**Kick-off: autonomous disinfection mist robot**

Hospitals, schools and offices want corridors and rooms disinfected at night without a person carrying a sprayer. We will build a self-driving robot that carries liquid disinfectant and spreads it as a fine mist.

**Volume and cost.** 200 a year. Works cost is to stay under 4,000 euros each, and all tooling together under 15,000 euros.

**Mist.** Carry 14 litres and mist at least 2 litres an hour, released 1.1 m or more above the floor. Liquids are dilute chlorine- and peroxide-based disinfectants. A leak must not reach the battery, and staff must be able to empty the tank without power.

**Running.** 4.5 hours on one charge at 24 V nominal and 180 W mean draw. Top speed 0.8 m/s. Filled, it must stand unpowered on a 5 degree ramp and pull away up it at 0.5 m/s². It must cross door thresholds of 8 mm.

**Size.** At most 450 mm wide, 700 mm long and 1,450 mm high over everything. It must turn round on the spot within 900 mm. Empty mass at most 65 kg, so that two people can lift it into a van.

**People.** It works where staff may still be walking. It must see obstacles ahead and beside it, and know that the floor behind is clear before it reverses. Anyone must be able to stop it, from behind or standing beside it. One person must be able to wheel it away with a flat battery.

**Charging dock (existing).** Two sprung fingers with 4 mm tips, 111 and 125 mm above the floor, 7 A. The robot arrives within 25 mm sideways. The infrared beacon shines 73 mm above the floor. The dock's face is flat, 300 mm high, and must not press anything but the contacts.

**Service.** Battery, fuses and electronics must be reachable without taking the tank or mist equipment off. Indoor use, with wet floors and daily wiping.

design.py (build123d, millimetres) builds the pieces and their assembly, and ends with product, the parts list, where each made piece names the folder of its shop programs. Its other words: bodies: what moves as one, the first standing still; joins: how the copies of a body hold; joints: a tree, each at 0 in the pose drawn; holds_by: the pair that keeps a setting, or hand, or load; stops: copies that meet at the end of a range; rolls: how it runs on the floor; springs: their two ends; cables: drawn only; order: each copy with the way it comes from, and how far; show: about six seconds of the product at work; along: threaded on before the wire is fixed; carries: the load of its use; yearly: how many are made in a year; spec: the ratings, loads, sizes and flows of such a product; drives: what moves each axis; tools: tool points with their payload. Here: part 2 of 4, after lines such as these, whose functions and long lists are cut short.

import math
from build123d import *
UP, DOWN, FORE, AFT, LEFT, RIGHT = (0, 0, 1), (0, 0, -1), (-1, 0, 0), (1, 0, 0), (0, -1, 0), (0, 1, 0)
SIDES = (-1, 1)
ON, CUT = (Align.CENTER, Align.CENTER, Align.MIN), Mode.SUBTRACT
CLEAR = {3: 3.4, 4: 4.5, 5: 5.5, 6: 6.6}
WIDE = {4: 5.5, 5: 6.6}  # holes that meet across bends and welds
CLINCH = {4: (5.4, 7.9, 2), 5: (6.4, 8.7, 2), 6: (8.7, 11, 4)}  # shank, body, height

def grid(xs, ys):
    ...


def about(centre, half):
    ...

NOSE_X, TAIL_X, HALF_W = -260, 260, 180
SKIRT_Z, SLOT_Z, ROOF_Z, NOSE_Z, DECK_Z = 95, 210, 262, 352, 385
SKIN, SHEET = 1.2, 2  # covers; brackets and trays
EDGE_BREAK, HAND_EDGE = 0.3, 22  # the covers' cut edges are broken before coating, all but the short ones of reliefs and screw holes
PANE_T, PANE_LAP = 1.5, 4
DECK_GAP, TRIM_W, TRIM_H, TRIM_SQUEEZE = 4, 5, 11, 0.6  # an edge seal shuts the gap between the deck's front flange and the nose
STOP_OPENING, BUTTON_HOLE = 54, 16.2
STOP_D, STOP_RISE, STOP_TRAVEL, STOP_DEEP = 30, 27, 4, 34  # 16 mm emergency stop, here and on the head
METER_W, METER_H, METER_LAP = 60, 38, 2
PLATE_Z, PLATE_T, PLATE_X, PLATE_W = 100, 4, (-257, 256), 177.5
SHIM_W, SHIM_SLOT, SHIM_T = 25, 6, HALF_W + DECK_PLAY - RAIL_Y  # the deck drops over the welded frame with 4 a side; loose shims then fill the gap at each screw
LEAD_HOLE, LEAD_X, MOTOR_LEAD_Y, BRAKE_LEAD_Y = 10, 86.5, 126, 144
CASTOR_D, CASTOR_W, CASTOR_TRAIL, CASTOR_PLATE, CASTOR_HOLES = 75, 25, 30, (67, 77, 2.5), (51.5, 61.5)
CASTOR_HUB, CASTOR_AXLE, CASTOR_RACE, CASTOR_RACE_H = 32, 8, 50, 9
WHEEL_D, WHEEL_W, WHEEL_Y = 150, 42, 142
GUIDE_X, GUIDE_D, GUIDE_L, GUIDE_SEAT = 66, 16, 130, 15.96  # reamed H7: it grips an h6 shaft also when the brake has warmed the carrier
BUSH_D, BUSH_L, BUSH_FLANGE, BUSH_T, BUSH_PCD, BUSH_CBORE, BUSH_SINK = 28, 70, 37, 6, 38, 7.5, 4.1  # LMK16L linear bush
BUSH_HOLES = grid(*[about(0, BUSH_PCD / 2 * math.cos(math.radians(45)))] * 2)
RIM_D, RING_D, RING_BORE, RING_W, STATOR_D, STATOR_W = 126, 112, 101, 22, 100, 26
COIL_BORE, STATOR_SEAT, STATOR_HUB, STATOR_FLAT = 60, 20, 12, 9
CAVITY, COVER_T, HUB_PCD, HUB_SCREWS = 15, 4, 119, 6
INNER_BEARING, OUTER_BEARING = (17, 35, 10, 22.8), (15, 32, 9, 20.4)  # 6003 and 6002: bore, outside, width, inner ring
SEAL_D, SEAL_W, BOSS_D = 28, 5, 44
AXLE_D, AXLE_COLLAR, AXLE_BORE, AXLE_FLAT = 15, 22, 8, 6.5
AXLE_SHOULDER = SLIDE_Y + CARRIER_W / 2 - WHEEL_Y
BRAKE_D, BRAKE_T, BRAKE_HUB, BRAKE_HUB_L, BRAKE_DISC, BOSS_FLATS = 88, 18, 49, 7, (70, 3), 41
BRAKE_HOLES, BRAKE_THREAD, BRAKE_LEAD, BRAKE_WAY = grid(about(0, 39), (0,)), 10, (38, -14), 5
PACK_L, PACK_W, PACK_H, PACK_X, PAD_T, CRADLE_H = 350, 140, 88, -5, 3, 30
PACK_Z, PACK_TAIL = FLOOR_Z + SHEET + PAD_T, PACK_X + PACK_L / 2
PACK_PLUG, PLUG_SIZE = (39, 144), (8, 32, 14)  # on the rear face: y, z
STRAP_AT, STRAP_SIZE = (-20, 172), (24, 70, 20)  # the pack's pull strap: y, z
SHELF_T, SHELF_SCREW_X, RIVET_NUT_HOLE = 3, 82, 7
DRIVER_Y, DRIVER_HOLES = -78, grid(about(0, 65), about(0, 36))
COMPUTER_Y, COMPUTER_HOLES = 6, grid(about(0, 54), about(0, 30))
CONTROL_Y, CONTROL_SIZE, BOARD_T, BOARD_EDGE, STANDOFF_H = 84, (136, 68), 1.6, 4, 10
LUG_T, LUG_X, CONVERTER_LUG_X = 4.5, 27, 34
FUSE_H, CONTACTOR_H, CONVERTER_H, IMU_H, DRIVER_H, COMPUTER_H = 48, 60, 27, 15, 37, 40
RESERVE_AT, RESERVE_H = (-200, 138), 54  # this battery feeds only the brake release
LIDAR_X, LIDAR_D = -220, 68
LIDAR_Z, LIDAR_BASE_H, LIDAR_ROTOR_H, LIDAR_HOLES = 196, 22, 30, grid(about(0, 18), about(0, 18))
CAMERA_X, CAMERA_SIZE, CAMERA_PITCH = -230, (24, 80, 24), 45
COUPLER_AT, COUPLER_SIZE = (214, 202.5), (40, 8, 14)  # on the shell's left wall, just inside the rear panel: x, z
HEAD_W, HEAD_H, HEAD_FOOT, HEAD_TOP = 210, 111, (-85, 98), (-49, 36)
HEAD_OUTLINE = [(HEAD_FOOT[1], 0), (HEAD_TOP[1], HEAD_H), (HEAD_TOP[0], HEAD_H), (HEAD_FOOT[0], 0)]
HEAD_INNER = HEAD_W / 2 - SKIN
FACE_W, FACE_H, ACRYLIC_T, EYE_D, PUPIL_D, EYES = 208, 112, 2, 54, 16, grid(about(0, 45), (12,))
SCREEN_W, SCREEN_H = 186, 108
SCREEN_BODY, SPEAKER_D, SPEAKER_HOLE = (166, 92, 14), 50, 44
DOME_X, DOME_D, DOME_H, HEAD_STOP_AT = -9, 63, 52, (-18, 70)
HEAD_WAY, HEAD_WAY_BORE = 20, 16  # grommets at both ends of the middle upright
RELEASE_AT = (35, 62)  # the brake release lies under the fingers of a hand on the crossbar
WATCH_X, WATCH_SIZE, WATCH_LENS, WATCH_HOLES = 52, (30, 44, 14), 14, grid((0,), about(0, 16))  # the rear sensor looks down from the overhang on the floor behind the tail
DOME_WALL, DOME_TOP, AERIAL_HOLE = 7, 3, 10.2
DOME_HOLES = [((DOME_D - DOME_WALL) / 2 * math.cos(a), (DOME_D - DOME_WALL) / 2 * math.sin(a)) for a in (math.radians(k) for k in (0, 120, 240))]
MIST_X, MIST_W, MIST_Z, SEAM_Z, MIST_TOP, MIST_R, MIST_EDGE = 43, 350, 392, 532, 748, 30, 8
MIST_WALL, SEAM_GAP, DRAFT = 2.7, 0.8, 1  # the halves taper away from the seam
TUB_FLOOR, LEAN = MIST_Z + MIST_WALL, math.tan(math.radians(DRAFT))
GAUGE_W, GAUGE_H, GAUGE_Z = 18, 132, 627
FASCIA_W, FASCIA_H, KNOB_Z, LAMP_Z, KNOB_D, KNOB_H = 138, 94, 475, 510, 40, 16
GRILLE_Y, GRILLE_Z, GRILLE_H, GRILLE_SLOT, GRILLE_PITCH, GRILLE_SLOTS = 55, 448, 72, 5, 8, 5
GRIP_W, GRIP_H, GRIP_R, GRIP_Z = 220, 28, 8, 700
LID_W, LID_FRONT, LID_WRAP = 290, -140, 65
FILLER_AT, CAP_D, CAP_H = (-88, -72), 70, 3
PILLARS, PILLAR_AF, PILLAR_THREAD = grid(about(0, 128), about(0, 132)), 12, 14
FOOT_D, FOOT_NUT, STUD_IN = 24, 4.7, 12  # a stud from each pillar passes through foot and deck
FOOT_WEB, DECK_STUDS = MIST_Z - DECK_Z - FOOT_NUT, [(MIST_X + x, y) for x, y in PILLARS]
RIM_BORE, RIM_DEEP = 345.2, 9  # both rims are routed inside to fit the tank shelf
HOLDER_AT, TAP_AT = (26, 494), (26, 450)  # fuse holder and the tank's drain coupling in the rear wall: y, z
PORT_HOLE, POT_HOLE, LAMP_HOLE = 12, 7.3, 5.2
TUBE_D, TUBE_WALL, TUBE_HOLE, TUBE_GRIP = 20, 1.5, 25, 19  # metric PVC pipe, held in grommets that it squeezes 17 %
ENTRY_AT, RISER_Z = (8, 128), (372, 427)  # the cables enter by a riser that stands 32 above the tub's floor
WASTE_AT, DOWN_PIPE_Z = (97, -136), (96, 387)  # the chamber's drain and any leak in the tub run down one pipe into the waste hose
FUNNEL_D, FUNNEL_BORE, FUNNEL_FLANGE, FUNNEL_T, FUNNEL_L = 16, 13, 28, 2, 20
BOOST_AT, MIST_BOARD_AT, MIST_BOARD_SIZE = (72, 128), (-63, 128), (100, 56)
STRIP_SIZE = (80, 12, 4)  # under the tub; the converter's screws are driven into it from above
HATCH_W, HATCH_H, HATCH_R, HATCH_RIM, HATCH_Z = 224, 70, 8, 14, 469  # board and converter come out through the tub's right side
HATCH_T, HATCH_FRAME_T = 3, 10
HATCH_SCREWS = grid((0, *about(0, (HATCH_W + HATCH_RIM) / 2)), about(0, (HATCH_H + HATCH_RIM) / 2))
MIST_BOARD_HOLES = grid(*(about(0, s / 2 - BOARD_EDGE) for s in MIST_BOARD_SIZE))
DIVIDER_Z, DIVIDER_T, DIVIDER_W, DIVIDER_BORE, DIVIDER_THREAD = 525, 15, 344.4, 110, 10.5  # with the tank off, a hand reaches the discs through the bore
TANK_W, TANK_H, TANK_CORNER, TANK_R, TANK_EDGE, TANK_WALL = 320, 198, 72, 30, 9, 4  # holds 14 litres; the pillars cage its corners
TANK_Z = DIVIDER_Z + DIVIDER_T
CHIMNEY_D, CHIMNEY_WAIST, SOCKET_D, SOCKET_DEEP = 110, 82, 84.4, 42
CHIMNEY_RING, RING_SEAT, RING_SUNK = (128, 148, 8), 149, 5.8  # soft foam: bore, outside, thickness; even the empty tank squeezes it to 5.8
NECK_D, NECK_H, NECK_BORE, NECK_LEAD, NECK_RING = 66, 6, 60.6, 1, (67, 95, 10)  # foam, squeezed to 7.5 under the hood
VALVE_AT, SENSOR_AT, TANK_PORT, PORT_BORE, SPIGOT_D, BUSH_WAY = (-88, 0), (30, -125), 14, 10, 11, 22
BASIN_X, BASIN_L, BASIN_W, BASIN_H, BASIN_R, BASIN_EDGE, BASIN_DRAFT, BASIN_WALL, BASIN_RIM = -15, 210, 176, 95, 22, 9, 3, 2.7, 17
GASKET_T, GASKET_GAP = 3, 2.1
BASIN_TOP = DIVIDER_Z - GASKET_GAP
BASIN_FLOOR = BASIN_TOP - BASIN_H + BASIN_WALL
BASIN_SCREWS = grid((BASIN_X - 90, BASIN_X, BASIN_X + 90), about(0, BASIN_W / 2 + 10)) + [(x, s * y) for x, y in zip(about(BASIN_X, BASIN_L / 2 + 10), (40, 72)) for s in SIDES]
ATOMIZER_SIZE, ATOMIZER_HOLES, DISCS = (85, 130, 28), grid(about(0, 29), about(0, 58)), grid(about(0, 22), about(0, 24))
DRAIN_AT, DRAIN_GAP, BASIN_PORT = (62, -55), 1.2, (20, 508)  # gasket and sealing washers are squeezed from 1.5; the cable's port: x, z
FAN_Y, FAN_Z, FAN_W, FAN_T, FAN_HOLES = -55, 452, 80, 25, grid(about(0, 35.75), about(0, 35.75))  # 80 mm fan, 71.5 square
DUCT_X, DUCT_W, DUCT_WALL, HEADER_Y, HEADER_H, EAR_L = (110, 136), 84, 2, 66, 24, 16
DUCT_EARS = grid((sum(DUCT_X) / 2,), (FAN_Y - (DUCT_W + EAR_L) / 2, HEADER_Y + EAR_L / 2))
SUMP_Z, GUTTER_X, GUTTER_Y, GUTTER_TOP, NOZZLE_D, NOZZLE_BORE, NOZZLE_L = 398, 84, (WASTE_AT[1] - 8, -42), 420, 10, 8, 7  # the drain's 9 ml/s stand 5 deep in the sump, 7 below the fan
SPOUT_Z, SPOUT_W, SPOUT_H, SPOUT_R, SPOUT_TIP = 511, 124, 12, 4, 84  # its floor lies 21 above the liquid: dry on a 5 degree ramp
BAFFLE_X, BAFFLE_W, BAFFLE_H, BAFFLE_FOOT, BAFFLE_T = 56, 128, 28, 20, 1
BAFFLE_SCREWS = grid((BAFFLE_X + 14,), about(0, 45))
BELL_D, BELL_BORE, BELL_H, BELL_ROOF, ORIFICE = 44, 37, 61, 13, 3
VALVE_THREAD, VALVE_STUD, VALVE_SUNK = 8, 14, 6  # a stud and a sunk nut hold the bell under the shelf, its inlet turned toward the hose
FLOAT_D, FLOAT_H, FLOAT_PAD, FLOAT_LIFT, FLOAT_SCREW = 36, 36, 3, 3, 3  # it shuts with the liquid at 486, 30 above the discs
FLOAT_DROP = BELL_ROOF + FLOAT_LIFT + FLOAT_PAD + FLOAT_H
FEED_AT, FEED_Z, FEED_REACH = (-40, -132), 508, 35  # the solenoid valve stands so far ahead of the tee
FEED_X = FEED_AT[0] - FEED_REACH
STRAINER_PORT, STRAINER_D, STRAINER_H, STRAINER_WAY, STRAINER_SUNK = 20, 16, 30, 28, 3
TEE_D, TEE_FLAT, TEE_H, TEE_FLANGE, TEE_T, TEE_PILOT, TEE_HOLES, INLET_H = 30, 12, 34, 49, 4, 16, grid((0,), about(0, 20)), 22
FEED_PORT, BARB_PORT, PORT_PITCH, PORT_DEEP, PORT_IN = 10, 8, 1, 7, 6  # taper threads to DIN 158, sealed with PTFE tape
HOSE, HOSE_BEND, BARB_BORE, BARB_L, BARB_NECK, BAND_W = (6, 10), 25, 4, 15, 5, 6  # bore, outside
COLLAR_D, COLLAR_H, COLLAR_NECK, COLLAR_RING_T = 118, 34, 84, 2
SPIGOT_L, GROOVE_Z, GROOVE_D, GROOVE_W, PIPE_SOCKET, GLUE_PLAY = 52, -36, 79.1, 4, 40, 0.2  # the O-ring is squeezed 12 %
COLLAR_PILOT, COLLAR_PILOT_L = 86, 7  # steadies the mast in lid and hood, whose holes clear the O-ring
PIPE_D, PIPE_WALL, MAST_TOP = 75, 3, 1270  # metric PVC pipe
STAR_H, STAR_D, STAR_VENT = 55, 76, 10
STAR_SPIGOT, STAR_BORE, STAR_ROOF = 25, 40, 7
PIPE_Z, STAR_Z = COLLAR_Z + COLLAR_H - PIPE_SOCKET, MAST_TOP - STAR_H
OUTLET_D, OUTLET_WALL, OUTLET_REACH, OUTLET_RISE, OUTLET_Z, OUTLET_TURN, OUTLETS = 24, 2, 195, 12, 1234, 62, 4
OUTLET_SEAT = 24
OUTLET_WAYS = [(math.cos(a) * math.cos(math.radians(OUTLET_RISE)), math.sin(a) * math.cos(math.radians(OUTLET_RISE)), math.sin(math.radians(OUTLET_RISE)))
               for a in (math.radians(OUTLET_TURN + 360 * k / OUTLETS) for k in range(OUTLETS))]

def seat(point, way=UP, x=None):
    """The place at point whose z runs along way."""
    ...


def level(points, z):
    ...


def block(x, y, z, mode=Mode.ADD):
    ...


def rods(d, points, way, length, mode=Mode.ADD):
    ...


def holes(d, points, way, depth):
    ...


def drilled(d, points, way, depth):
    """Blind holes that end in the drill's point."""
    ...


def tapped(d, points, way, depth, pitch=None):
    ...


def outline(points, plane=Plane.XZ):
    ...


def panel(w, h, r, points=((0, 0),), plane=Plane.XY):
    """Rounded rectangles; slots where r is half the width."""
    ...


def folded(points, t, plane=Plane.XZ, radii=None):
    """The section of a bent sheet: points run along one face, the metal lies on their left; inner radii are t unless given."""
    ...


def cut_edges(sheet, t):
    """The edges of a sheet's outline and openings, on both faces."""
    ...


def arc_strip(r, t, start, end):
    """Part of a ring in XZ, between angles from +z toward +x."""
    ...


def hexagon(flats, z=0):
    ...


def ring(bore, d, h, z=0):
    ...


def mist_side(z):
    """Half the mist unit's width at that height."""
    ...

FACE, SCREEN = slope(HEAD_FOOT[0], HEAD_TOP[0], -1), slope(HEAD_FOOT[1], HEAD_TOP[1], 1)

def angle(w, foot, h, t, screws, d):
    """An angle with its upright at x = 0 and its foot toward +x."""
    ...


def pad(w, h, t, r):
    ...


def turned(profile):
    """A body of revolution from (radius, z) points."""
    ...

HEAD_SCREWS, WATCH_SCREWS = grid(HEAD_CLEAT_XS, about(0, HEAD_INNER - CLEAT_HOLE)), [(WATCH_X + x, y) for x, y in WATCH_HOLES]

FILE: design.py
def make_head_floor():
    with BuildPart() as floor:
        extrude(panel(HEAD_FOOT[1] - HEAD_FOOT[0] - 6, 2 * HEAD_INNER - 0.8, 2, [(sum(HEAD_FOOT) / 2, 0)]), SHEET)
        for d, points in ((HEAD_WAY, [(0, 0)]), (WIDE[5], HEAD_SCREWS), (BUTTON_HOLE, [RELEASE_AT]), (WATCH_LENS + 0.5, [(WATCH_X, 0)]), (CLEAR[3], WATCH_SCREWS)):
            holes(d, level(points, 0), UP, SHEET)
    return floor.part


def make_head_hood(brushed=True):
    with BuildPart() as hood:
        extrude(folded(HEAD_OUTLINE, SKIN), HEAD_INNER, both=True)
        extrude(panel(SCREEN_BODY[0] + 1, SCREEN_BODY[1] + 1, 2, plane=SCREEN), -SKIN, mode=CUT)
        holes(SPEAKER_HOLE, [FACE.from_local_coords(eye) for eye in EYES], -FACE.z_dir, SKIN)
        for d, points in ((AERIAL_HOLE, [(0, 0)]), (CLEAR[3], DOME_HOLES)):
            holes(d, [(DOME_X + x, y, HEAD_H) for x, y in points], DOWN, SKIN)
        holes(BUTTON_HOLE, [(*HEAD_STOP_AT, HEAD_H)], DOWN, SKIN)
        if brushed:
            chamfer(cut_edges(hood, SKIN), EDGE_BREAK)
    return hood.part


def make_head_cheek(brushed=True):
    with BuildPart() as cheek:
        extrude(outline(HEAD_OUTLINE), SKIN / 2, both=True)
        fillet(cheek.edges().filter_by(Axis.Y).group_by(Axis.Z)[-1], 2 * SKIN)
        if brushed:
            chamfer(cut_edges(cheek, SKIN), EDGE_BREAK)
    return cheek.part


def make_face_plate():
    with BuildPart() as face:
        extrude(panel(FACE_W, FACE_H, 5), ACRYLIC_T)
        holes(EYE_D + 0.4, level(EYES, 0), UP, ACRYLIC_T)
    return face.part


def make_eye():
    return ring(PUPIL_D, EYE_D, ACRYLIC_T)


DOME_OUTSIDE = [(DOME_D / 2, 0), (DOME_D / 2, DOME_H - 1.5), (DOME_D / 2 - 1.5, DOME_H), (0, DOME_H)]
DOME_INSIDE = [(DOME_D / 2 - DOME_WALL, 0), (DOME_D / 2 - DOME_WALL, DOME_H - DOME_TOP), (0, DOME_H - DOME_TOP)]
PILOT_D, PILOT_DEEP = 2.3, 10  # for 2.9 tapping screws


def make_aerial_dome():
    with BuildPart() as dome:
        revolve(outline(DOME_OUTSIDE + DOME_INSIDE[::-1]), Axis.Z)
        drilled(PILOT_D, level(DOME_HOLES, 0), UP, PILOT_DEEP)
    return dome.part


# ---------------------------------------------------------------- mist unit; z from its seam

TUB_H, HOOD_H = SEAM_Z - MIST_Z, MIST_TOP - SEAM_Z


def mist_skin(h, wall=0):
    """One half of the mist unit as a solid: upward from the seam, or downward if h is negative."""
    way = math.copysign(1, h)
    with BuildPart() as skin:
        with BuildSketch():
            Rectangle(MIST_W - 2 * wall, MIST_W - 2 * wall)
        with BuildSketch(Plane.XY.offset(h - way * wall)):
            Rectangle(*[MIST_W - 2 * wall - 2 * (abs(h) - wall) * LEAN] * 2)
        loft(ruled=True)
        fillet([e for e in skin.edges() if abs(e.center().Z) > abs(h) - wall - 1 and abs(e.center().Y) < 1], MIST_R - wall)
        fillet([e for e in skin.edges() if abs(e.center().Z) > 1 and abs(e.center().Y) > MIST_W / 3], MIST_EDGE - wall)
    return skin.part


GRILLE = [(s * GRILLE_Y + (k - (GRILLE_SLOTS - 1) / 2) * GRILLE_PITCH, GRILLE_Z - SEAM_Z) for s in SIDES for k in range(GRILLE_SLOTS)]
MIST_BOARD_POSTS = [(MIST_BOARD_AT[0] + x, MIST_BOARD_AT[1] + y) for x, y in MIST_BOARD_HOLES]
BOOST_SCREWS = grid(about(BOOST_AT[0], CONVERTER_LUG_X), BOOST_AT[1:])
TUB_HOLES = ((CLEAR[5], PILLARS), (CLEAR[3], MIST_BOARD_POSTS), (CLEAR[4], BOOST_SCREWS), (TUBE_HOLE, [ENTRY_AT]), (FUNNEL_D + 0.2, [WASTE_AT]))
POT_TAB = (7.8, 3.2)  # the potentiometer's locating tab: from the shaft, hole
TUB_FRONT_HOLES = ((POT_HOLE, 0, KNOB_Z), (POT_TAB[1], -POT_TAB[0], KNOB_Z), (LAMP_HOLE, 0, LAMP_Z))
TUB_REAR_HOLES = [(PORT_HOLE + 0.3, *at) for at in (HOLDER_AT, TAP_AT)]


def rim_seat():
    return panel(RIM_BORE, RIM_BORE, MIST_EDGE - (MIST_W - RIM_BORE) / 2)


def make_mist_tub():
    with BuildPart() as tub:
        add(mist_skin(-TUB_H))
        add(mist_skin(-TUB_H, MIST_WALL), mode=CUT)
        for d, points in TUB_HOLES:
            holes(d, level(points, -TUB_H), UP, MIST_WALL)
        for d, y, z in TUB_FRONT_HOLES:
            holes(d, [(-MIST_W / 2 - 1, y, z - SEAM_Z)], AFT, 3 * MIST_WALL)
        extrude(panel(GRILLE_SLOT, GRILLE_H, GRILLE_SLOT, GRILLE, Plane.YZ), MIST_W, mode=CUT)
        for d, y, z in TUB_REAR_HOLES:
            holes(d, [(MIST_W / 2 + 1, y, z - SEAM_Z)], FORE, 3 * MIST_WALL)
        extrude(panel(HATCH_W, HATCH_H, HATCH_R, [(0, HATCH_Z - SEAM_Z)], Plane.XZ), -MIST_W, mode=CUT)
        holes(CLEAR[4], [(x, MIST_W / 2 + 1, HATCH_Z - SEAM_Z + z) for x, z in HATCH_SCREWS], LEFT, 3 * MIST_WALL)
        extrude(rim_seat(), -RIM_DEEP, mode=CUT)
    return tub.part


FUNNEL_OUTSIDE = [(FUNNEL_D / 2 - 1, -FUNNEL_L), (FUNNEL_D / 2, 2 - FUNNEL_L), (FUNNEL_D / 2, -FUNNEL_T), (FUNNEL_FLANGE / 2, -FUNNEL_T), (FUNNEL_FLANGE / 2, 0),
                  (FUNNEL_D / 2, 0), (FUNNEL_D / 2, FUNNEL_T)]


def make_waste_funnel():
    """Cemented under the tub's floor, with no lip above it; it hangs into the down pipe."""
    return turned(FUNNEL_OUTSIDE + [(FUNNEL_BORE / 2, FUNNEL_T), (FUNNEL_BORE / 2, -FUNNEL_L)])


def make_down_pipe():
    return ring(TUBE_D - 2 * TUBE_WALL, TUBE_D, DOWN_PIPE_Z[1] - DOWN_PIPE_Z[0])


def make_cable_riser():
    return ring(TUBE_D - 2 * TUBE_WALL, TUBE_D, RISER_Z[1] - RISER_Z[0])


def make_converter_strip():
    """Bonded under the tub's floor."""
    with BuildPart() as strip:
        extrude(panel(*STRIP_SIZE[:2], 2), STRIP_SIZE[2])
        holes(4, level(grid(about(0, CONVERTER_LUG_X), (0,)), 0), UP, STRIP_SIZE[2])
    return strip.part


def hatch_layer(t, d, is_open=True):
    """Frame, gasket and cover of the hatch share one outline and one set of screws."""
    with BuildPart() as layer:
        extrude(panel(HATCH_W + 2 * HATCH_RIM, HATCH_H + 2 * HATCH_RIM, HATCH_R), t)
        if is_open:
            extrude(panel(HATCH_W, HATCH_H, HATCH_R), t, mode=CUT)
        holes(d, level(HATCH_SCREWS, 0), UP, t)
    return layer.part


def make_hatch_frame():
    """Cemented inside the tub; it stiffens the opening and takes the screws."""
    return hatch_layer(HATCH_FRAME_T, 4)


def make_hatch_gasket():
    return hatch_layer(GASKET_T, CLEAR[4])


def make_mist_hatch():
    return hatch_layer(HATCH_T, CLEAR[4], False)


LID_HOLES = ((COLLAR_PILOT + 0.4, [(0, 0)]), (NECK_BORE + 1.4, [FILLER_AT]), (CLEAR[5], PILLARS))


def make_mist_hood():
    with BuildPart() as hood:
        add(mist_skin(HOOD_H))
        add(mist_skin(HOOD_H, MIST_WALL), mode=CUT)
        block(about(0, MIST_W), about(0, MIST_W), (0, SEAM_GAP), CUT)
        extrude(rim_seat(), RIM_DEEP, mode=CUT)
        for d, points in LID_HOLES:
            holes(d, level(points, HOOD_H), DOWN, MIST_WALL)
        extrude(panel(GAUGE_W, GAUGE_H, GAUGE_W, [(0, GAUGE_Z - SEAM_Z)], Plane.YZ), -MIST_W, mode=CUT)
        extrude(panel(GRIP_W, GRIP_H, GRIP_R, [(0, GRIP_Z - SEAM_Z)], Plane.YZ), MIST_W, mode=CUT)
    return hood.part


LID_BEND_X = mist_side(MIST_TOP) - MIST_R * math.tan(math.radians(45 - DRAFT / 2))


def make_mist_lid():
    with BuildPart() as lid:
        block((LID_FRONT, LID_BEND_X), about(0, LID_W / 2), (0, ACRYLIC_T))
        fillet(lid.edges().filter_by(Axis.Z).group_by(Axis.X)[0], 5)
        extrude(Pos(LID_BEND_X, 0, -MIST_R) * arc_strip(MIST_R, ACRYLIC_T, 0, LID_WRAP), LID_W / 2, both=True)
        for d, points in LID_HOLES:
            holes(d, level(points, 0), UP, ACRYLIC_T)
    return lid.part


def make_level_window():
    return pad(GAUGE_W + 2 * PANE_LAP + 2, GAUGE_H + 2 * PANE_LAP + 2, ACRYLIC_T, 6)


def make_control_fascia():
    with BuildPart() as fascia:
        extrude(panel(FASCIA_W, FASCIA_H, 3), ACRYLIC_T)
        holes(20, [(0, 0, 0)], UP, ACRYLIC_T)
        holes(LAMP_HOLE, [(0, LAMP_Z - KNOB_Z, 0)], UP, ACRYLIC_T)
    return fascia.part


KNOB_LIFT, KNOB_BORE, KNOB_DEEP, KNOB_SET_Z = 5, 6.05, 13, 7  # on a 6 mm shaft with a flat
KNOB_PROFILE = [(0, 0), (KNOB_D / 2 - 0.5, 0), (KNOB_D / 2, 0.5), (KNOB_D / 2, KNOB_H - 2), (KNOB_D / 2 - 2, KNOB_H), (0, KNOB_H)]


def make_knob():
    with BuildPart() as knob:
        revolve(outline(KNOB_PROFILE), Axis.Z)
        drilled(KNOB_BORE, [(0, 0, 0)], UP, KNOB_DEEP)
        holes(4, [(0, 0, KNOB_SET_Z)], LEFT, KNOB_D)
    return knob.part


LOWER_PILLAR_L, UPPER_PILLAR_L = DIVIDER_Z - TUB_FLOOR, MIST_TOP - MIST_WALL - TANK_Z


def pillar(length):
    with BuildPart() as part:
        extrude(hexagon(PILLAR_AF), length)
        tapped(5, [(0, 0, 0)], UP, PILLAR_THREAD)
        tapped(5, [(0, 0, length)], DOWN, PILLAR_THREAD)
    return part.part


def make_lower_pillar():
    return pillar(LOWER_PILLAR_L)


def make_upper_pillar():
    return pillar(UPPER_PILLAR_L)


TEE_SCREWS = [(FEED_AT[0] + x, FEED_AT[1] + y) for x, y in TEE_HOLES]
DIVIDER_TAPS = BASIN_SCREWS + DUCT_EARS + BAFFLE_SCREWS + TEE_SCREWS
DIVIDER_HOLES = ((TEE_PILOT, [FEED_AT]), (VALVE_THREAD + 0.2, [VALVE_AT]), (CLEAR[5], PILLARS))


def make_tank_shelf():
    """Carries the tank, lids the chamber and holds tub and hood in line."""
    with BuildPart() as shelf:
        extrude(panel(DIVIDER_W, DIVIDER_W, MIST_EDGE - 2), DIVIDER_T)
        for d, points in ((DIVIDER_BORE, [(0, 0)]), (BUSH_WAY, [SENSOR_AT]), *DIVIDER_HOLES):
            holes(d, level(points, 0), UP, DIVIDER_T)
        holes(RING_SEAT, [(0, 0, DIVIDER_T)], DOWN, RING_SUNK)
        holes(BUSH_WAY, [(*VALVE_AT, DIVIDER_T)], DOWN, VALVE_SUNK)
        holes(STRAINER_WAY, [(*FEED_AT, DIVIDER_T)], DOWN, STRAINER_SUNK)
        tapped(4, level(DIVIDER_TAPS, 0), UP, DIVIDER_THREAD)  # blind, so that no mist passes the screws
    return shelf.part


def octagon(w, corner, r, z=0):
    with BuildSketch(Plane.XY.offset(z)) as sketch:
        Rectangle(w, w)
        chamfer(sketch.vertices(), corner)
        fillet(sketch.vertices(), r)
    return sketch.sketch


def make_chimney_ring():
    return ring(*CHIMNEY_RING)


def make_neck_ring():
    """Keeps spills out of the hood and holds the tank down."""
    return ring(*NECK_RING)


WAIST_Z = TANK_H - SOCKET_DEEP


def tank_skin(wall=0):
    """The tank as a solid, with the tapered chimney that leads the mist up through it."""
    with BuildPart() as skin:
        extrude(octagon(TANK_W - 2 * wall, TANK_CORNER - wall * (2 - math.sqrt(2)), TANK_R - wall, wall), TANK_H - 2 * wall)
        revolve(outline([(0, 0), (CHIMNEY_D / 2 + wall, 0), (CHIMNEY_WAIST / 2 + wall, WAIST_Z), (CHIMNEY_WAIST / 2 + wall + 0.5, TANK_H), (0, TANK_H)]), Axis.Z, mode=CUT)
        fillet(skin.faces().filter_by(Plane.XY).edges(), TANK_EDGE - wall)
        rods(NECK_D - 2 * wall, [(*FILLER_AT, TANK_H - wall)], UP, NECK_H)
    return skin.part


def make_tank():
    with BuildPart() as tank:
        add(tank_skin())
        add(tank_skin(TANK_WALL), mode=CUT)
        holes(SOCKET_D, [(0, 0, WAIST_Z)], UP, SOCKET_DEEP)
        holes(NECK_BORE, [(*FILLER_AT, TANK_H - TANK_WALL)], UP, NECK_H + TANK_WALL)
        with Locations((*FILLER_AT, TANK_H + NECK_H - NECK_LEAD)):  # leads the cap's O-ring in
            Cone(NECK_BORE / 2, NECK_BORE / 2 + NECK_LEAD, NECK_LEAD, align=ON, mode=CUT)
        holes(TANK_PORT, [(*SENSOR_AT, 0)], UP, TANK_WALL)
        holes(STRAINER_PORT, [(*FEED_AT, 0)], UP, TANK_WALL)
    return tank.part


CAP_R, CAP_PLUG, CAP_GROOVE_Z, CAP_GROOVE_D, CAP_VENT = NECK_BORE / 2 - 0.2, 24, -12, 55.3, 2  # O-ring 55 x 3, squeezed 12 %
CAP_WELL, CAP_FLOOR, BAR_D, BAR_L, BAR_Z = 48, -21, 5, 60, -4  # two fingers hook under the bar
CAP_OUTSIDE = [(CAP_R - 1, -CAP_PLUG), (CAP_R, 1 - CAP_PLUG), (CAP_R, 0), (CAP_D / 2, 0), (CAP_D / 2, CAP_H - 1), (CAP_D / 2 - 1, CAP_H), (0, CAP_H)]


def make_filler_cap():
    with BuildPart() as cap:
        revolve(outline(CAP_OUTSIDE + [(0, -CAP_PLUG)]), Axis.Z)
        add(ring(CAP_GROOVE_D, CAP_D, GROOVE_W, CAP_GROOVE_Z - GROOVE_W / 2), mode=CUT)
        holes(CAP_VENT, [(0, 0, -CAP_PLUG)], UP, CAP_PLUG + CAP_H)
        holes(CAP_WELL, [(0, 0, CAP_H)], DOWN, CAP_H - CAP_FLOOR)
        holes(BAR_D - 0.1, [(0, -CAP_D / 2, BAR_Z)], RIGHT, CAP_D)
    return cap.part


def basin_skin(wall=0):
    """The chamber as a solid, hanging from z = 0, with the rounded root of its rim."""
    rim = wall - BASIN_WALL
    with BuildPart() as skin:
        extrude(panel(BASIN_L - 2 * wall, BASIN_W - 2 * wall, BASIN_R - wall, [(BASIN_X, 0)], Plane.XY.offset(rim)), BASIN_H - BASIN_WALL, dir=DOWN, taper=BASIN_DRAFT)
        fillet(skin.edges().group_by(Axis.Z)[0], BASIN_EDGE - wall)
        block(about(BASIN_X, BASIN_L / 2 + BASIN_RIM), about(0, BASIN_W / 2 + BASIN_RIM), (rim, rim + BASIN_WALL))
        fillet(skin.faces().filter_by(Plane.XY).sort_by(Axis.Z)[1].inner_wires()[0].edges(), BASIN_WALL + wall)
    return skin.part


def air_inlet():
    """The spout is set in it with silicone."""
    return panel(SPOUT_W + 0.4, SPOUT_H + 0.4, SPOUT_R + 0.2, [(0, SPOUT_Z - BASIN_TOP)], Plane.YZ)


def make_mist_chamber():
    with BuildPart() as chamber:
        add(basin_skin())
        add(basin_skin(BASIN_WALL), mode=CUT)
        holes(CLEAR[4], level(BASIN_SCREWS, 0), DOWN, BASIN_WALL)
        holes(CLEAR[4], level(ATOMIZER_HOLES, -BASIN_H), UP, BASIN_WALL)
        holes(PORT_HOLE + 0.2, [(*DRAIN_AT, -BASIN_H)], UP, BASIN_WALL)
        holes(PORT_HOLE, [(BASIN_PORT[0], 0, BASIN_PORT[1] - BASIN_TOP)], RIGHT, BASIN_W)
        holes(TANK_PORT, [(FEED_X, 0, FEED_Z - BASIN_TOP)], LEFT, BASIN_W)
        extrude(air_inlet(), BASIN_L, mode=CUT)
    return chamber.part


def make_chamber_gasket():
    with BuildPart() as gasket:
        extrude(panel(BASIN_L + 2 * BASIN_RIM, BASIN_W + 2 * BASIN_RIM, 3, [(BASIN_X, 0)]), GASKET_T)
        extrude(panel(BASIN_L + 4, BASIN_W + 4, BASIN_R + 2, [(BASIN_X, 0)]), GASKET_T, mode=CUT)
        holes(CLEAR[4], level(BASIN_SCREWS, 0), UP, GASKET_T)
    return gasket.part


EAR_T, FAN_BOSS, FAN_PILOT = 4, 10, 3.3
DRAIN_Z, DRAIN_DROP, DRAIN_STUB = BASIN_FLOOR - BASIN_WALL - DRAIN_GAP, 17, 7


def make_air_duct():
    """Leads the fan's air into the chamber above the liquid, and overflow and drain to the waste funnel; z from the shelf's underside."""
    fan, spout = (FAN_Y, FAN_Z - DIVIDER_Z), (0, SPOUT_Z - DIVIDER_Z)
    floor, (front, back), inside = SUMP_Z - DIVIDER_Z, DUCT_X, (DUCT_X[0] + DUCT_WALL, DUCT_X[1] - DUCT_WALL)
    left, eaves = FAN_Y - DUCT_W / 2, GUTTER_TOP - DIVIDER_Z
    wet = (floor + DUCT_WALL, eaves - DUCT_WALL)
    screws = [(back, fan[0] + y, fan[1] + z) for y, z in FAN_HOLES]
    with BuildPart() as duct:
        block(DUCT_X, about(FAN_Y, DUCT_W / 2), (floor, 0))
        fillet(duct.edges().filter_by(Axis.X).group_by(Axis.Z)[0], 3)
        block(DUCT_X, (FAN_Y, HEADER_Y), (-HEADER_H, 0))  # spreads the air across the spout
        extrude(panel(back - front, HEADER_Y - left + 2 * EAR_L, 4, [(sum(DUCT_X) / 2, (HEADER_Y + left) / 2)]), -EAR_T)
        extrude(panel(SPOUT_W, SPOUT_H, SPOUT_R, [spout], Plane.YZ.offset(SPOUT_TIP)), front - SPOUT_TIP)
        block(inside, about(FAN_Y, DUCT_W / 2 - DUCT_WALL), (floor + DUCT_WALL, -DUCT_WALL), CUT)
        block(inside, (FAN_Y, HEADER_Y - DUCT_WALL), (DUCT_WALL - HEADER_H, -DUCT_WALL), CUT)
        block((GUTTER_X, front), GUTTER_Y, (floor, eaves))
        rods(NOZZLE_D, [(*WASTE_AT, floor)], DOWN, NOZZLE_L)
        block((GUTTER_X + DUCT_WALL, front - DUCT_WALL), (GUTTER_Y[0] + DUCT_WALL, GUTTER_Y[1] - DUCT_WALL), wet, CUT)
        block(about(front, DUCT_WALL), (left + DUCT_WALL, GUTTER_Y[1] - DUCT_WALL), wet, CUT)  # the sump opens into the gutter
        holes(NOZZLE_BORE, [(*WASTE_AT, wet[0])], DOWN, NOZZLE_L + DUCT_WALL)
        holes(LEAD_HOLE, [(GUTTER_X, DRAIN_AT[1], DRAIN_Z - DRAIN_DROP - DIVIDER_Z)], AFT, DUCT_WALL)
        extrude(panel(SPOUT_W - 2 * DUCT_WALL, SPOUT_H - 2 * DUCT_WALL, SPOUT_R - DUCT_WALL, [spout], Plane.YZ.offset(SPOUT_TIP)), front + DUCT_WALL - SPOUT_TIP, mode=CUT)
        rods(FAN_BOSS, screws, FORE, FAN_BOSS + 4)
        holes(FAN_W - 4, [(back, *fan)], FORE, DUCT_WALL)
        holes(FAN_PILOT, screws, FORE, FAN_BOSS + 4)
        holes(CLEAR[4], level(DUCT_EARS, 0), DOWN, EAR_T)
    return duct.part


def make_baffle():
    return angle(BAFFLE_W, BAFFLE_FOOT, BAFFLE_H, BAFFLE_T, [(x - BAFFLE_X, y) for x, y in BAFFLE_SCREWS], CLEAR[4])


INLET_R, INLET_BORE, TEE_PILOT_R, TEE_PILOT_H = SPIGOT_D / 2, 6, TEE_PILOT / 2 - 0.1, DIVIDER_T - STRAINER_SUNK - 1
TEE_LOWER = [(TEE_D / 2 - 1, -TEE_H), (TEE_D / 2, 1 - TEE_H), (TEE_D / 2, -TEE_T), (TEE_FLANGE / 2, -TEE_T), (TEE_FLANGE / 2, 0)]
TEE_UPPER = [(TEE_PILOT_R, 0), (TEE_PILOT_R, TEE_PILOT_H - 1), (TEE_PILOT_R - 1, TEE_PILOT_H), (INLET_R, TEE_PILOT_H), (INLET_R, INLET_H - 1), (INLET_R - 1, INLET_H)]
TEE_PORTS = ((FEED_PORT, (-TEE_FLAT, 0, FEED_Z - DIVIDER_Z), AFT), (BARB_PORT, (0, 0, -TEE_H), UP))


def make_feed_tee():
    """Its spigot opens the tank's outlet; the side port takes the solenoid valve, the lower one the drain hose."""
    with BuildPart() as tee:
        revolve(outline(TEE_LOWER + TEE_UPPER + [(INLET_BORE / 2, INLET_H), (INLET_BORE / 2, -TEE_H)]), Axis.Z)
        block((-TEE_D, -TEE_FLAT), about(0, TEE_D), (-TEE_H, -TEE_T), CUT)  # gives the side port a full wall
        for d, mouth, way in TEE_PORTS:
            tapped(d, [mouth], way, PORT_DEEP, PORT_PITCH)
        holes(CLEAR[4], level(TEE_HOLES, 0), DOWN, TEE_T)
    return tee.part


VALVE_OUTSIDE = [(BELL_D / 2, -BELL_H), (BELL_D / 2, 0), (VALVE_THREAD / 2, 0), (VALVE_THREAD / 2, VALVE_STUD - 1), (VALVE_THREAD / 2 - 1, VALVE_STUD), (0, VALVE_STUD)]
VALVE_INSIDE = [(BELL_BORE / 2 + 0.5, -BELL_H), (BELL_BORE / 2, 0.5 - BELL_H), (BELL_BORE / 2, -BELL_ROOF), (0, -BELL_ROOF)]
SPILL_D, SPILL_Z, FLOAT_SCREW_Z = 6, -BELL_ROOF - 4, -FLOAT_DROP - FLOAT_SCREW / 2
VALVE_PORT, INLET_DEEP = (0, -BELL_D / 2, -BELL_ROOF / 2), BELL_D / 2 + 2

def make_valve_body():
    """The float rises in its bell and shuts the orifice."""
    with BuildPart() as valve:
        revolve(outline(VALVE_OUTSIDE + VALVE_INSIDE[::-1]), Axis.Z)
        tapped(BARB_PORT, [VALVE_PORT], RIGHT, PORT_DEEP, PORT_PITCH)
        drilled(BARB_BORE, [VALVE_PORT], RIGHT, INLET_DEEP)
        holes(ORIFICE, [(0, 0, -BELL_ROOF)], UP, BELL_ROOF / 2)
        holes(SPILL_D, [(-BELL_D, 0, SPILL_Z)], AFT, 2 * BELL_D)
        holes(FLOAT_SCREW + 0.2, [(0, -BELL_D, FLOAT_SCREW_Z)], RIGHT, 2 * BELL_D)
    return valve.part


# ---------------------------------------------------------------- mast

SOCKET_R = (PIPE_D + GLUE_PLAY) / 2
COLLAR_OUTSIDE = [(COLLAR_NECK / 2 - 1, -SPIGOT_L), (COLLAR_NECK / 2, 3 - SPIGOT_L), (COLLAR_NECK / 2, -COLLAR_PILOT_L - 2), (COLLAR_PILOT / 2, -COLLAR_PILOT_L), (COLLAR_PILOT / 2, 0),
                  (COLLAR_D / 2, 0), (COLLAR_D / 2, 4), (COLLAR_D / 2 - 4, 12), (COLLAR_NECK / 2 + 6, 22), (COLLAR_NECK / 2, COLLAR_H)]
COLLAR_INSIDE = [(SOCKET_R + 1, COLLAR_H), (SOCKET_R, COLLAR_H - 1), (SOCKET_R, COLLAR_H - PIPE_SOCKET), (PIPE_D / 2 - PIPE_WALL, COLLAR_H - PIPE_SOCKET), (PIPE_D / 2 - PIPE_WALL, -SPIGOT_L)]


def make_pipe_collar():
    with BuildPart() as collar:
        revolve(outline(COLLAR_OUTSIDE + COLLAR_INSIDE), Axis.Z)
        add(ring(GROOVE_D, COLLAR_D, GROOVE_W, GROOVE_Z - GROOVE_W / 2), mode=CUT)
    return collar.part


def make_collar_ring():
    return ring(COLLAR_PILOT + 0.4, COLLAR_D, COLLAR_RING_T)


def make_mist_pipe():
    return ring(PIPE_D - 2 * PIPE_WALL, PIPE_D, STAR_Z - PIPE_Z)


PLUG_R = PIPE_D / 2 - PIPE_WALL - GLUE_PLAY / 2
STAR_OUTSIDE = [(PLUG_R - 1, -STAR_SPIGOT), (PLUG_R, 1 - STAR_SPIGOT), (PLUG_R, 0), (STAR_D / 2, 0), (STAR_D / 2, STAR_H - 6), (STAR_D / 2 - 2, STAR_H - 2), (STAR_D / 2 - 6, STAR_H), (0, STAR_H)]
STAR_INSIDE = [(PLUG_R - 3, -STAR_SPIGOT), (STAR_BORE / 2, 0), (STAR_BORE / 2, STAR_H - STAR_ROOF), (0, STAR_H - STAR_ROOF)]
OUTLET_SOCKET, OUTLET_BORE = OUTLET_D + 0.1, OUTLET_D - 2 * OUTLET_WALL


def make_outlet_hub():
    centre = Vector(0, 0, OUTLET_Z - STAR_Z)
    with BuildPart() as hub:
        revolve(outline(STAR_OUTSIDE + STAR_INSIDE[::-1]), Axis.Z)
        holes(STAR_VENT, [(0, 0, STAR_H)], DOWN, STAR_ROOF)
        for way in map(Vector, OUTLET_WAYS):
            holes(OUTLET_BORE, [centre + way * OUTLET_SEAT / 2], way, STAR_D)
            drilled(OUTLET_SOCKET, [centre + way * STAR_D], -way, STAR_D - OUTLET_SEAT)
    return hub.part


def make_outlet_arm():
    return ring(OUTLET_BORE, OUTLET_D, OUTLET_REACH - OUTLET_SEAT)


# ---------------------------------------------------------------- bought parts


def make_button_screw(d, length):
    head, high, key = {3: (5.7, 1.65, 2), 4: (7.6, 2.2, 2.5), 5: (9.5, 2.75, 3), 6: (10.5, 3.3, 4)}[d]
    with BuildPart() as screw:
        revolve(outline([(0, -length), (d / 2, -length), (d / 2, 0), (head / 2, 0), (head / 2, 0.2 * high), (0.42 * head, 0.6 * high), (0.26 * head, high), (0, high)]), Axis.Z)
        extrude(hexagon(key, high), -0.6 * high, mode=CUT)
    return screw.part


def make_cap_screw(d, length):
    head, key = {3: (5.5, 2.5), 4: (7, 3)}[d]
    with BuildPart() as screw:
        revolve(outline([(0, -length), (d / 2, -length), (d / 2, 0), (head / 2, 0), (head / 2, d), (0, d)]), Axis.Z)
        extrude(hexagon(key, d), -0.55 * d, mode=CUT)
    return screw.part


def make_countersunk_screw(length):
    with BuildPart() as screw:
        revolve(outline([(0, -length), (1.5, -length), (1.5, -1.86), (3.36, 0), (0, 0)]), Axis.Z)
        extrude(hexagon(2), -1.2, mode=CUT)
    return screw.part


def make_tapping_screw(d, length):
    with BuildPart() as screw:
        revolve(outline([(0, -length), (0.1 * d, -length), (d / 2, 0.8 * d - length), (d / 2, 0), (0.95 * d, 0), (0.95 * d, 0.45 * d), (0.6 * d, 0.8 * d), (0, 0.8 * d)]), Axis.Z)
    return screw.part


def make_set_screw(d, length):
    with BuildPart() as screw:
        revolve(outline([(0, -length), (0.4 * d, -length), (d / 2, 0.1 * d - length), (d / 2, 0), (0, 0)]), Axis.Z)
        extrude(hexagon(d / 2), -d / 2, mode=CUT)
    return screw.part


def make_rod(d, z0, z1):
    return turned([(0, z0), (d / 2, z0), (d / 2, z1), (0, z1)])


def make_nut(d, flats, high):
    with BuildPart() as nut:
        extrude(hexagon(flats), high)
        holes(d, [(0, 0, 0)], UP, high)
    return nut.part


def make_lock_nut(d):
    flats, high, crown, top = {3: (5.5, 2.4, 5.2, 4), 4: (7, 3.2, 6.6, 5)}[d]
    with BuildPart() as nut:
        add(make_nut(d, flats, high))
        add(ring(d, crown, top - high, high))
    return nut.part


def make_flange_nut():
    with BuildPart() as nut:
        add(make_nut(5, 8, 5))
        revolve(outline([(2.5, 0), (5.9, 0), (5.9, 1), (4, 1.8), (2.5, 1.8)]), Axis.Z)
    return nut.part


def make_pin(d, length):
    return turned([(0, 0), (d / 2 - 0.5, 0), (d / 2, 0.5), (d / 2, length - 0.5), (d / 2 - 0.5, length), (0, length)])


def make_dome_nut():
    with BuildPart() as nut:
        extrude(hexagon(7), 3.2)
        rods(6.6, [(0, 0, 0)], UP, 8)
        fillet(nut.edges().group_by(Axis.Z)[-1], 3)
        holes(4, [(0, 0, 0)], UP, 4.8)
    return nut.part


def make_clinch_nut(d):
    shank, body, high = CLINCH[d]
    return turned([(d / 2, -0.9), (shank / 2, -0.9), (shank / 2, 0), (body / 2, 0), (body / 2, high), (d / 2, high)])


def make_rivet_nut():
    return turned([(2.5, -12), (RIVET_NUT_HOLE / 2, -12), (RIVET_NUT_HOLE / 2, 0), (5, 0), (5, 1), (2.8, 1), (2.8, -6.5), (2.5, -6.5)])


def make_standoff():
    with BuildPart() as standoff:
        extrude(hexagon(5.5), STANDOFF_H)
        rods(3, [(0, 0, 0)], DOWN, 6)
        holes(3, [(0, 0, STANDOFF_H)], DOWN, 7)
    return standoff.part


def make_grommet(hole, bore, t):
    """A top hat with a barb; the panel lies between z = 0 and -t."""
    lip, barb = hole / 2 + 2.5, hole / 2 + 0.8
    return turned([(bore / 2, 2), (lip - 0.8, 2), (lip, 0), (hole / 2, 0), (hole / 2, -t), (barb, -t), (hole / 2 - 0.5, -t - 2), (bore / 2, -t - 2)])


def make_o_ring(bore, cord):
    with BuildPart() as o_ring:
        Torus((bore + cord) / 2, cord / 2)
    return o_ring.part


def make_bumper(d, h):
    return turned([(0, -h), (0.42 * d, -h), (d / 2, 0), (0, 0)])


def make_mist_foot():
    h = MIST_Z - DECK_Z
    return turned([(CLEAR[5] / 2, 0), (FOOT_D / 2, 0), (FOOT_D / 2 - 1.5, -h), (5.5, -h), (5.5, -FOOT_WEB), (CLEAR[5] / 2, -FOOT_WEB)])


def make_deck_shim():
    """Its slot opens toward +y; the pack's leaves are one here"""
    with BuildPart() as shim:
        extrude(panel(SHIM_W, SHIM_W, 2), SHIM_T)
        extrude(panel(SHIM_SLOT, SHIM_W + SHIM_SLOT, SHIM_SLOT, [(0, SHIM_W / 2)]), SHIM_T, mode=CUT)
    return shim.part


def make_edge_seal():
    """Bonded over the deck's front flange; z from the nose."""
    with BuildPart() as trim:
        extrude(panel(TRIM_W, TRIM_H + TRIM_SQUEEZE, 2, [(0, (TRIM_H - TRIM_SQUEEZE) / 2)], Plane.XZ), HALF_W, both=True)
        block(about(0, SHEET / 2), about(0, HALF_W), (DECK_GAP, TRIM_H), CUT)
    return trim.part


def make_guide_bush():
    """Its flange hangs under z = 0."""
    with BuildPart() as bush:
        extrude(panel(BUSH_FLANGE, BUSH_FLANGE, 2), -BUSH_T)
        rods(BUSH_D, [(0, 0, 0)], UP, BUSH_L - BUSH_T)
        chamfer(bush.edges().group_by(Axis.Z)[-1], 0.5)
        holes(GUIDE_D + 0.04, [(0, 0, -BUSH_T)], UP, BUSH_L)
        holes(CLEAR[4], level(BUSH_HOLES, -BUSH_T), UP, BUSH_T)
        holes(BUSH_CBORE, level(BUSH_HOLES, -BUSH_T), UP, BUSH_SINK)
    return bush.part


DISC_Z = -WHEEL_W / 2 - BRAKE_HUB_L + 1


def make_brake_body():
    """Coil, springs, armature and cover plate, along the wheel's axle."""
    with BuildPart() as body:
        add(ring(BRAKE_HUB + 1, BRAKE_D, BRAKE_T, AXLE_SHOULDER))
        add(ring(BRAKE_HUB, BRAKE_DISC[0] + 2, BRAKE_DISC[1] + 0.8, DISC_Z - 0.4), mode=CUT)
        holes(4, level(BRAKE_HOLES, AXLE_SHOULDER), UP, BRAKE_THREAD)
    return body.part


def make_brake_hub():
    """The friction disc floats on the hub's splines; they are one here"""
    with BuildPart() as hub:
        rods(BRAKE_HUB, [(0, 0, -WHEEL_W / 2)], DOWN, BRAKE_HUB_L)
        rods(BRAKE_DISC[0], [(0, 0, DISC_Z)], UP, BRAKE_DISC[1])
        with BuildSketch(Plane.XY.offset(-WHEEL_W / 2)):
            Circle(BOSS_D / 2 - 0.015)
            Rectangle(BOSS_D, BOSS_FLATS, mode=Mode.INTERSECT)
        extrude(amount=-BRAKE_HUB_L, mode=CUT)
    return hub.part


def make_inner_ring(bore, outside, width, race):
    return ring(bore, race, width)


def make_outer_ring(bore, outside, width, race):
    return ring(race + 0.2, outside, width)


def make_shaft_seal():
    lip = INNER_BEARING[0] / 2 + 0.03
    return turned([(SEAL_D / 2, 0), (SEAL_D / 2, SEAL_W), (SEAL_D / 2 - 1.5, SEAL_W), (SEAL_D / 2 - 1.5, 1.5), (lip + 2, 1.5), (lip + 1.5, 4), (lip, 3.5), (lip + 0.8, 0)])


def make_lead_bush():
    """Seals the motor's cable in the axle's end, and lines the leads' way out."""
    return turned([(3, -3), (5.5, -3), (5.5, 0), (AXLE_BORE / 2 + 0.1, 0), (AXLE_BORE / 2 + 0.1, 5), (AXLE_BORE / 2 - 0.4, 6), (3, 6)])


def make_tyre():
    with BuildPart() as tyre:
        add(ring(RIM_D + 0.05, WHEEL_D, WHEEL_W, -WHEEL_W / 2))
        fillet(tyre.edges().filter_by(GeomType.CIRCLE).group_by(SortBy.RADIUS)[-1], 6)
    return tyre.part


def make_stator():
    """27 wound teeth on a spider with a D bore."""
    with BuildPart() as stator:
        revolve(outline([(0, 0), (16, 0), (16, 2), (COIL_BORE / 2, 2), (COIL_BORE / 2, -STATOR_W / 2), (STATOR_D / 2 - 4, -STATOR_W / 2), (STATOR_D / 2 - 4, -10), (STATOR_D / 2, -10), (STATOR_D / 2, 10),
                         (STATOR_D / 2 - 4, 10), (STATOR_D / 2 - 4, STATOR_W / 2), (COIL_BORE / 2, STATOR_W / 2), (COIL_BORE / 2, 6), (16, 6), (16, STATOR_HUB), (0, STATOR_HUB)]), Axis.Z)
        with PolarLocations(STATOR_D / 2, 27):
            Box(26, 1.6, STATOR_W, mode=CUT)
        with BuildSketch():
            Circle(STATOR_SEAT / 2)
            with Locations((0, -STATOR_FLAT - STATOR_SEAT / 2)):
                Rectangle(STATOR_SEAT, STATOR_SEAT, mode=CUT)
        extrude(amount=STATOR_HUB, mode=CUT)
    return stator.part


def make_magnet_ring():
    """30 magnets in a steel ring."""
    with BuildPart() as rotor:
        add(ring(RING_BORE, RING_D - 0.05, RING_W, -RING_W / 2))
        with PolarLocations(RING_BORE / 2, 30):
            Box(5, 1.2, RING_W, mode=CUT)
    return rotor.part


def make_encoder_ring():
    return ring(40, 54, 2, -CAVITY)


def make_encoder_head():
    with BuildPart() as head:
        block((-13, -1), (-26, -19), (3 - CAVITY, 2))
    return head.part


def make_castor_plate():
    length, width, t = CASTOR_PLATE
    under = -2 * t - CASTOR_RACE_H - 0.2
    with BuildPart() as plate:
        extrude(panel(length, width, 6), -t)
        holes(CLEAR[6], level(grid(*(about(0, p / 2) for p in CASTOR_HOLES)), 0), DOWN, t)
        revolve(outline([(0, -t), (18, -t), (23, -t - 4), (5, -t - 4), (5, under), (7.4, under), (5, under - 2.4), (0, under - 2.4)]), Axis.Z)  # upper race and king pin
    return plate.part


CASTOR_AXLE_Z = CASTOR_D / 2 - PLATE_Z


def make_castor_fork():
    t = CASTOR_PLATE[2]
    top = -t - CASTOR_RACE_H
    with BuildPart() as fork:
        half = CASTOR_HUB / 2 + t
        extrude(folded([(half, -PLATE_Z), (half, top), (-half, top), (-half, -PLATE_Z)], t, Plane.YZ), CASTOR_D, both=True)
        with BuildSketch(Plane.XZ):
            Polygon((-CASTOR_RACE / 2, top), (-CASTOR_RACE / 2, top - CASTOR_RACE_H), (CASTOR_TRAIL - 7, CASTOR_AXLE_Z - 7), (CASTOR_TRAIL + 10, CASTOR_AXLE_Z), (CASTOR_RACE / 2, top), align=None)
            with Locations((CASTOR_TRAIL, CASTOR_AXLE_Z)):
                Circle(10.4)
        extrude(amount=CASTOR_D, both=True, mode=Mode.INTERSECT)
        with Locations((0, 0, top)):  # lower race
            Cone(CASTOR_RACE / 2, 23, CASTOR_RACE_H / 2, align=ON)
        holes(10.2, [(0, 0, 0)], DOWN, 2 * CASTOR_RACE_H)
        rods(CASTOR_AXLE, [(CASTOR_TRAIL, -half, CASTOR_AXLE_Z)], RIGHT, 2 * half)
        for s in SIDES:  # bolt head and nut
            extrude(seat((CASTOR_TRAIL, s * half, CASTOR_AXLE_Z), (0, s, 0)) * hexagon(13), 5)
    return fork.part


def make_castor_wheel():
    half = [(CASTOR_AXLE / 2 + 0.1, CASTOR_HUB / 2 - 0.2), (9, CASTOR_HUB / 2 - 0.2), (9, 5), (25, 5), (25, 11), (29, 11)]
    return turned(half + [(r, -z) for r, z in half[::-1]])


def make_castor_tread():
    with BuildPart() as tread:
        add(ring(58, CASTOR_D, CASTOR_W, -CASTOR_W / 2))
        fillet(tread.edges().filter_by(GeomType.CIRCLE).group_by(SortBy.RADIUS)[-1], 4)
    return tread.part


def make_battery():
    with BuildPart() as pack:
        block(about(0, PACK_L / 2), about(0, PACK_W / 2), (0, PACK_H))
        fillet(pack.edges(), 4)
        block((PACK_L / 2, PACK_L / 2 + PLUG_SIZE[0]), about(PACK_PLUG[0], PLUG_SIZE[1] / 2), about(PACK_PLUG[1] - PACK_Z, PLUG_SIZE[2] / 2))  # keyed plug
        reach, wide, high = STRAP_SIZE
        y0, y1 = about(STRAP_AT[0], wide / 2)
        loop = [(PACK_L / 2, y0), (PACK_L / 2 + reach, y0), (PACK_L / 2 + reach, y1), (PACK_L / 2, y1)]
        extrude(folded(loop, 2, Plane.XY.offset(STRAP_AT[1] - PACK_Z), [10, 10]), high / 2, both=True)
    return pack.part


def lugged(w, lug_x):
    """The mounting foot of a unit, with two M4 holes."""
    with BuildPart() as foot:
        extrude(panel(2 * lug_x + 11, w, 4), LUG_T)
        holes(CLEAR[4], level(grid(about(0, lug_x), (0,)), 0), UP, LUG_T)
    return foot.part


def make_fuse_block():
    with BuildPart() as unit:
        add(lugged(44, LUG_X))
        extrude(panel(44, 44, 3), FUSE_H)
        with Locations((0, -12, FUSE_H)):
            with GridLocations(7, 0, 6, 1):
                Box(4, 15, 8)  # blade fuses
    return unit.part


def make_contactor():
    with BuildPart() as unit:
        add(lugged(40, LUG_X))
        rods(40, [(0, 0, 0)], UP, CONTACTOR_H - 8)
        rods(9, level(grid(about(0, 10), (0,)), CONTACTOR_H), DOWN, 8)
    return unit.part


def make_converter():
    with BuildPart() as unit:
        add(lugged(48, CONVERTER_LUG_X))
        extrude(panel(56, 48, 3), CONVERTER_H)
        with Locations((0, -14, CONVERTER_H)):
            with GridLocations(6, 0, 8, 1):
                Box(3, 20, 10, mode=CUT)  # fins
    return unit.part


def make_reserve_battery():
    with BuildPart() as unit:
        add(lugged(44, LUG_X))
        extrude(panel(44, 44, 3), RESERVE_H)
    return unit.part


def make_inertial_unit():
    with BuildPart() as unit:
        add(lugged(36, LUG_X))
        extrude(panel(40, 36, 3), IMU_H)
    return unit.part


def cased(size, screws, body, h):
    """A finned case on a base plate, with a row of sockets on top."""
    with BuildPart() as unit:
        extrude(panel(*size, 3), SHEET)
        holes(CLEAR[3], level(screws, 0), UP, SHEET)
        extrude(panel(*body, 2), h - 8)
        block(about(0, body[0] / 2 - 3), about(0, 8), (h - 8, h))
        with Locations(*[(0, s * body[1] / 3, h - 8) for s in SIDES]):
            with GridLocations(8, 0, int(body[0] / 8) - 1, 1):
                Box(2, body[1] / 4, 12)
    return unit.part


def make_servo_driver():
    return cased((140, 80), DRIVER_HOLES, (118, 76), DRIVER_H)


def make_computer():
    return cased((116, 76), COMPUTER_HOLES, (98, 74), COMPUTER_H)


def make_lidar_base():
    with BuildPart() as base:
        revolve(outline([(0, 0), (LIDAR_D / 2, 0), (LIDAR_D / 2, LIDAR_BASE_H), (10, LIDAR_BASE_H), (10, LIDAR_BASE_H + 10), (0, LIDAR_BASE_H + 10)]), Axis.Z)
        holes(3, level(LIDAR_HOLES, 0), UP, 6)
    return base.part


def make_lidar_rotor():
    with BuildPart() as rotor:
        revolve(outline([(10.05, 0.3), (LIDAR_D / 2 - 1, 0.3), (LIDAR_D / 2 - 2, LIDAR_ROTOR_H - 3), (LIDAR_D / 2 - 5, LIDAR_ROTOR_H), (0, LIDAR_ROTOR_H), (0, 10.05), (10.05, 10.05)]), Axis.Z)
        holes(11, [(-24, y, 17) for y in about(0, 11)], FORE, 12)  # laser and lens
    return rotor.part


def make_lidar_coupler():
    with BuildPart() as coupler:
        Box(*COUPLER_SIZE)
        fillet(coupler.edges().filter_by(Axis.X), 1.5)
    return coupler.part


def make_depth_camera():
    """Looks along -x from its back at x = 0."""
    deep, w, h = CAMERA_SIZE
    with BuildPart() as camera:
        extrude(panel(w, h, 8, plane=Plane.YZ), -deep)
        holes(10, [(-deep, y, 0) for y in (-26, 0, 26)], AFT, 1.5)
        holes(3, [(0, y, 0) for y in about(0, CAMERA_PITCH / 2)], FORE, 6)
    return camera.part


def make_screen():
    with BuildPart() as screen:
        extrude(panel(SCREEN_W, SCREEN_H, 4), ACRYLIC_T)
        extrude(panel(*SCREEN_BODY[:2], 2), -SCREEN_BODY[2])
    return screen.part


def make_speaker():
    r = SPEAKER_D / 2
    return turned([(0, -2), (6, -3), (9, -5), (r - 3, -1), (r - 3, 0), (r, 0), (r, -2), (19.5, -8), (12.5, -8), (12.5, -16), (0, -16)])


def make_aerial():
    return turned([(0, -10), (5, -10), (5, 0), (15, 0), (15, 8), (9, 38), (0, 38)])


def make_push_button(head, high):
    """For a 16 mm panel hole."""
    return turned([(0, -26), (7, -26), (7, -15), (8, -15), (8, 0), (head / 2, 0), (head / 2, 1), (head / 2 - 1, 2), (head / 2 - 3, 2), (head / 2 - 3, high), (0, high)])


def make_charge_socket():
    with BuildPart() as socket:
        revolve(outline([(0, -20), (7, -20), (7, -12), (8, -12), (8, 0), (9.5, 0), (9.5, 2), (6.6, 2), (6.6, -7), (0, -7)]), Axis.Z)
        rods(2, level(grid(about(0, 3.8), (0,)), -7), UP, 6)
    return socket.part


def make_battery_meter():
    with BuildPart() as meter:
        extrude(panel(METER_W, METER_H, 2), 2)
        block(about(0, METER_W / 2 - METER_LAP - 0.1), about(0, METER_H / 2 - METER_LAP - 0.1), (-16, 0))
        block(about(0, METER_W / 2 - 8), about(0, METER_H / 2 - 8), (1.6, 2), CUT)
        for s in SIDES:  # spring catches
            x = s * (METER_W / 2 - METER_LAP - 0.1)
            extrude(outline([(x, -SKIN), (x + s * 0.6, -SKIN), (x, -7)]), 5, both=True)
    return meter.part


def make_stop_body():
    return turned([(0, -9.5), (8, -9.5), (8, 0), (10, 0), (10, 4), (9, 5), (6.7, 5), (6.7, 0), (0, 0)])


def make_stop_head():
    with BuildPart() as head:
        rods(STOP_D, [(0, 0, STOP_RISE)], DOWN, 14)
        fillet(head.edges().group_by(Axis.Z)[-1], 7)
        fillet(head.edges().group_by(Axis.Z)[0], 1.5)
        rods(13.1, [(0, 0, 4.2)], UP, 10)
    return head.part


def make_stop_nut():
    """Behind a panel of 2."""
    with BuildPart() as nut:
        add(ring(16, 20, 4, -SHEET - 4))
        with Locations((0, 0, -SHEET - 4)):
            with PolarLocations(10, 12):
                Cylinder(1, 4, align=ON, mode=CUT)
    return nut.part


def make_stop_contacts():
    with BuildPart() as contacts:
        extrude(panel(20, 20, 2, plane=Plane.XY.offset(-9.5)), -6)
        for x in about(0, 4.4):
            block(about(x, 4.25), about(0, 8.9), (6 - STOP_DEEP, -15.5))
            for y in about(0, 6.7):  # solder tabs
                block(about(x, 1.4), about(y, 0.25), (-STOP_DEEP, 6 - STOP_DEEP))
    return contacts.part


def make_rear_sensor():
    """Looks along -z."""
    with BuildPart() as sensor:
        extrude(panel(*WATCH_SIZE[:2], 3), WATCH_SIZE[2])
        rods(WATCH_LENS, [(0, 0, 0)], DOWN, SHEET + 1)
        holes(3, level(WATCH_HOLES, 0), UP, 6)
    return sensor.part
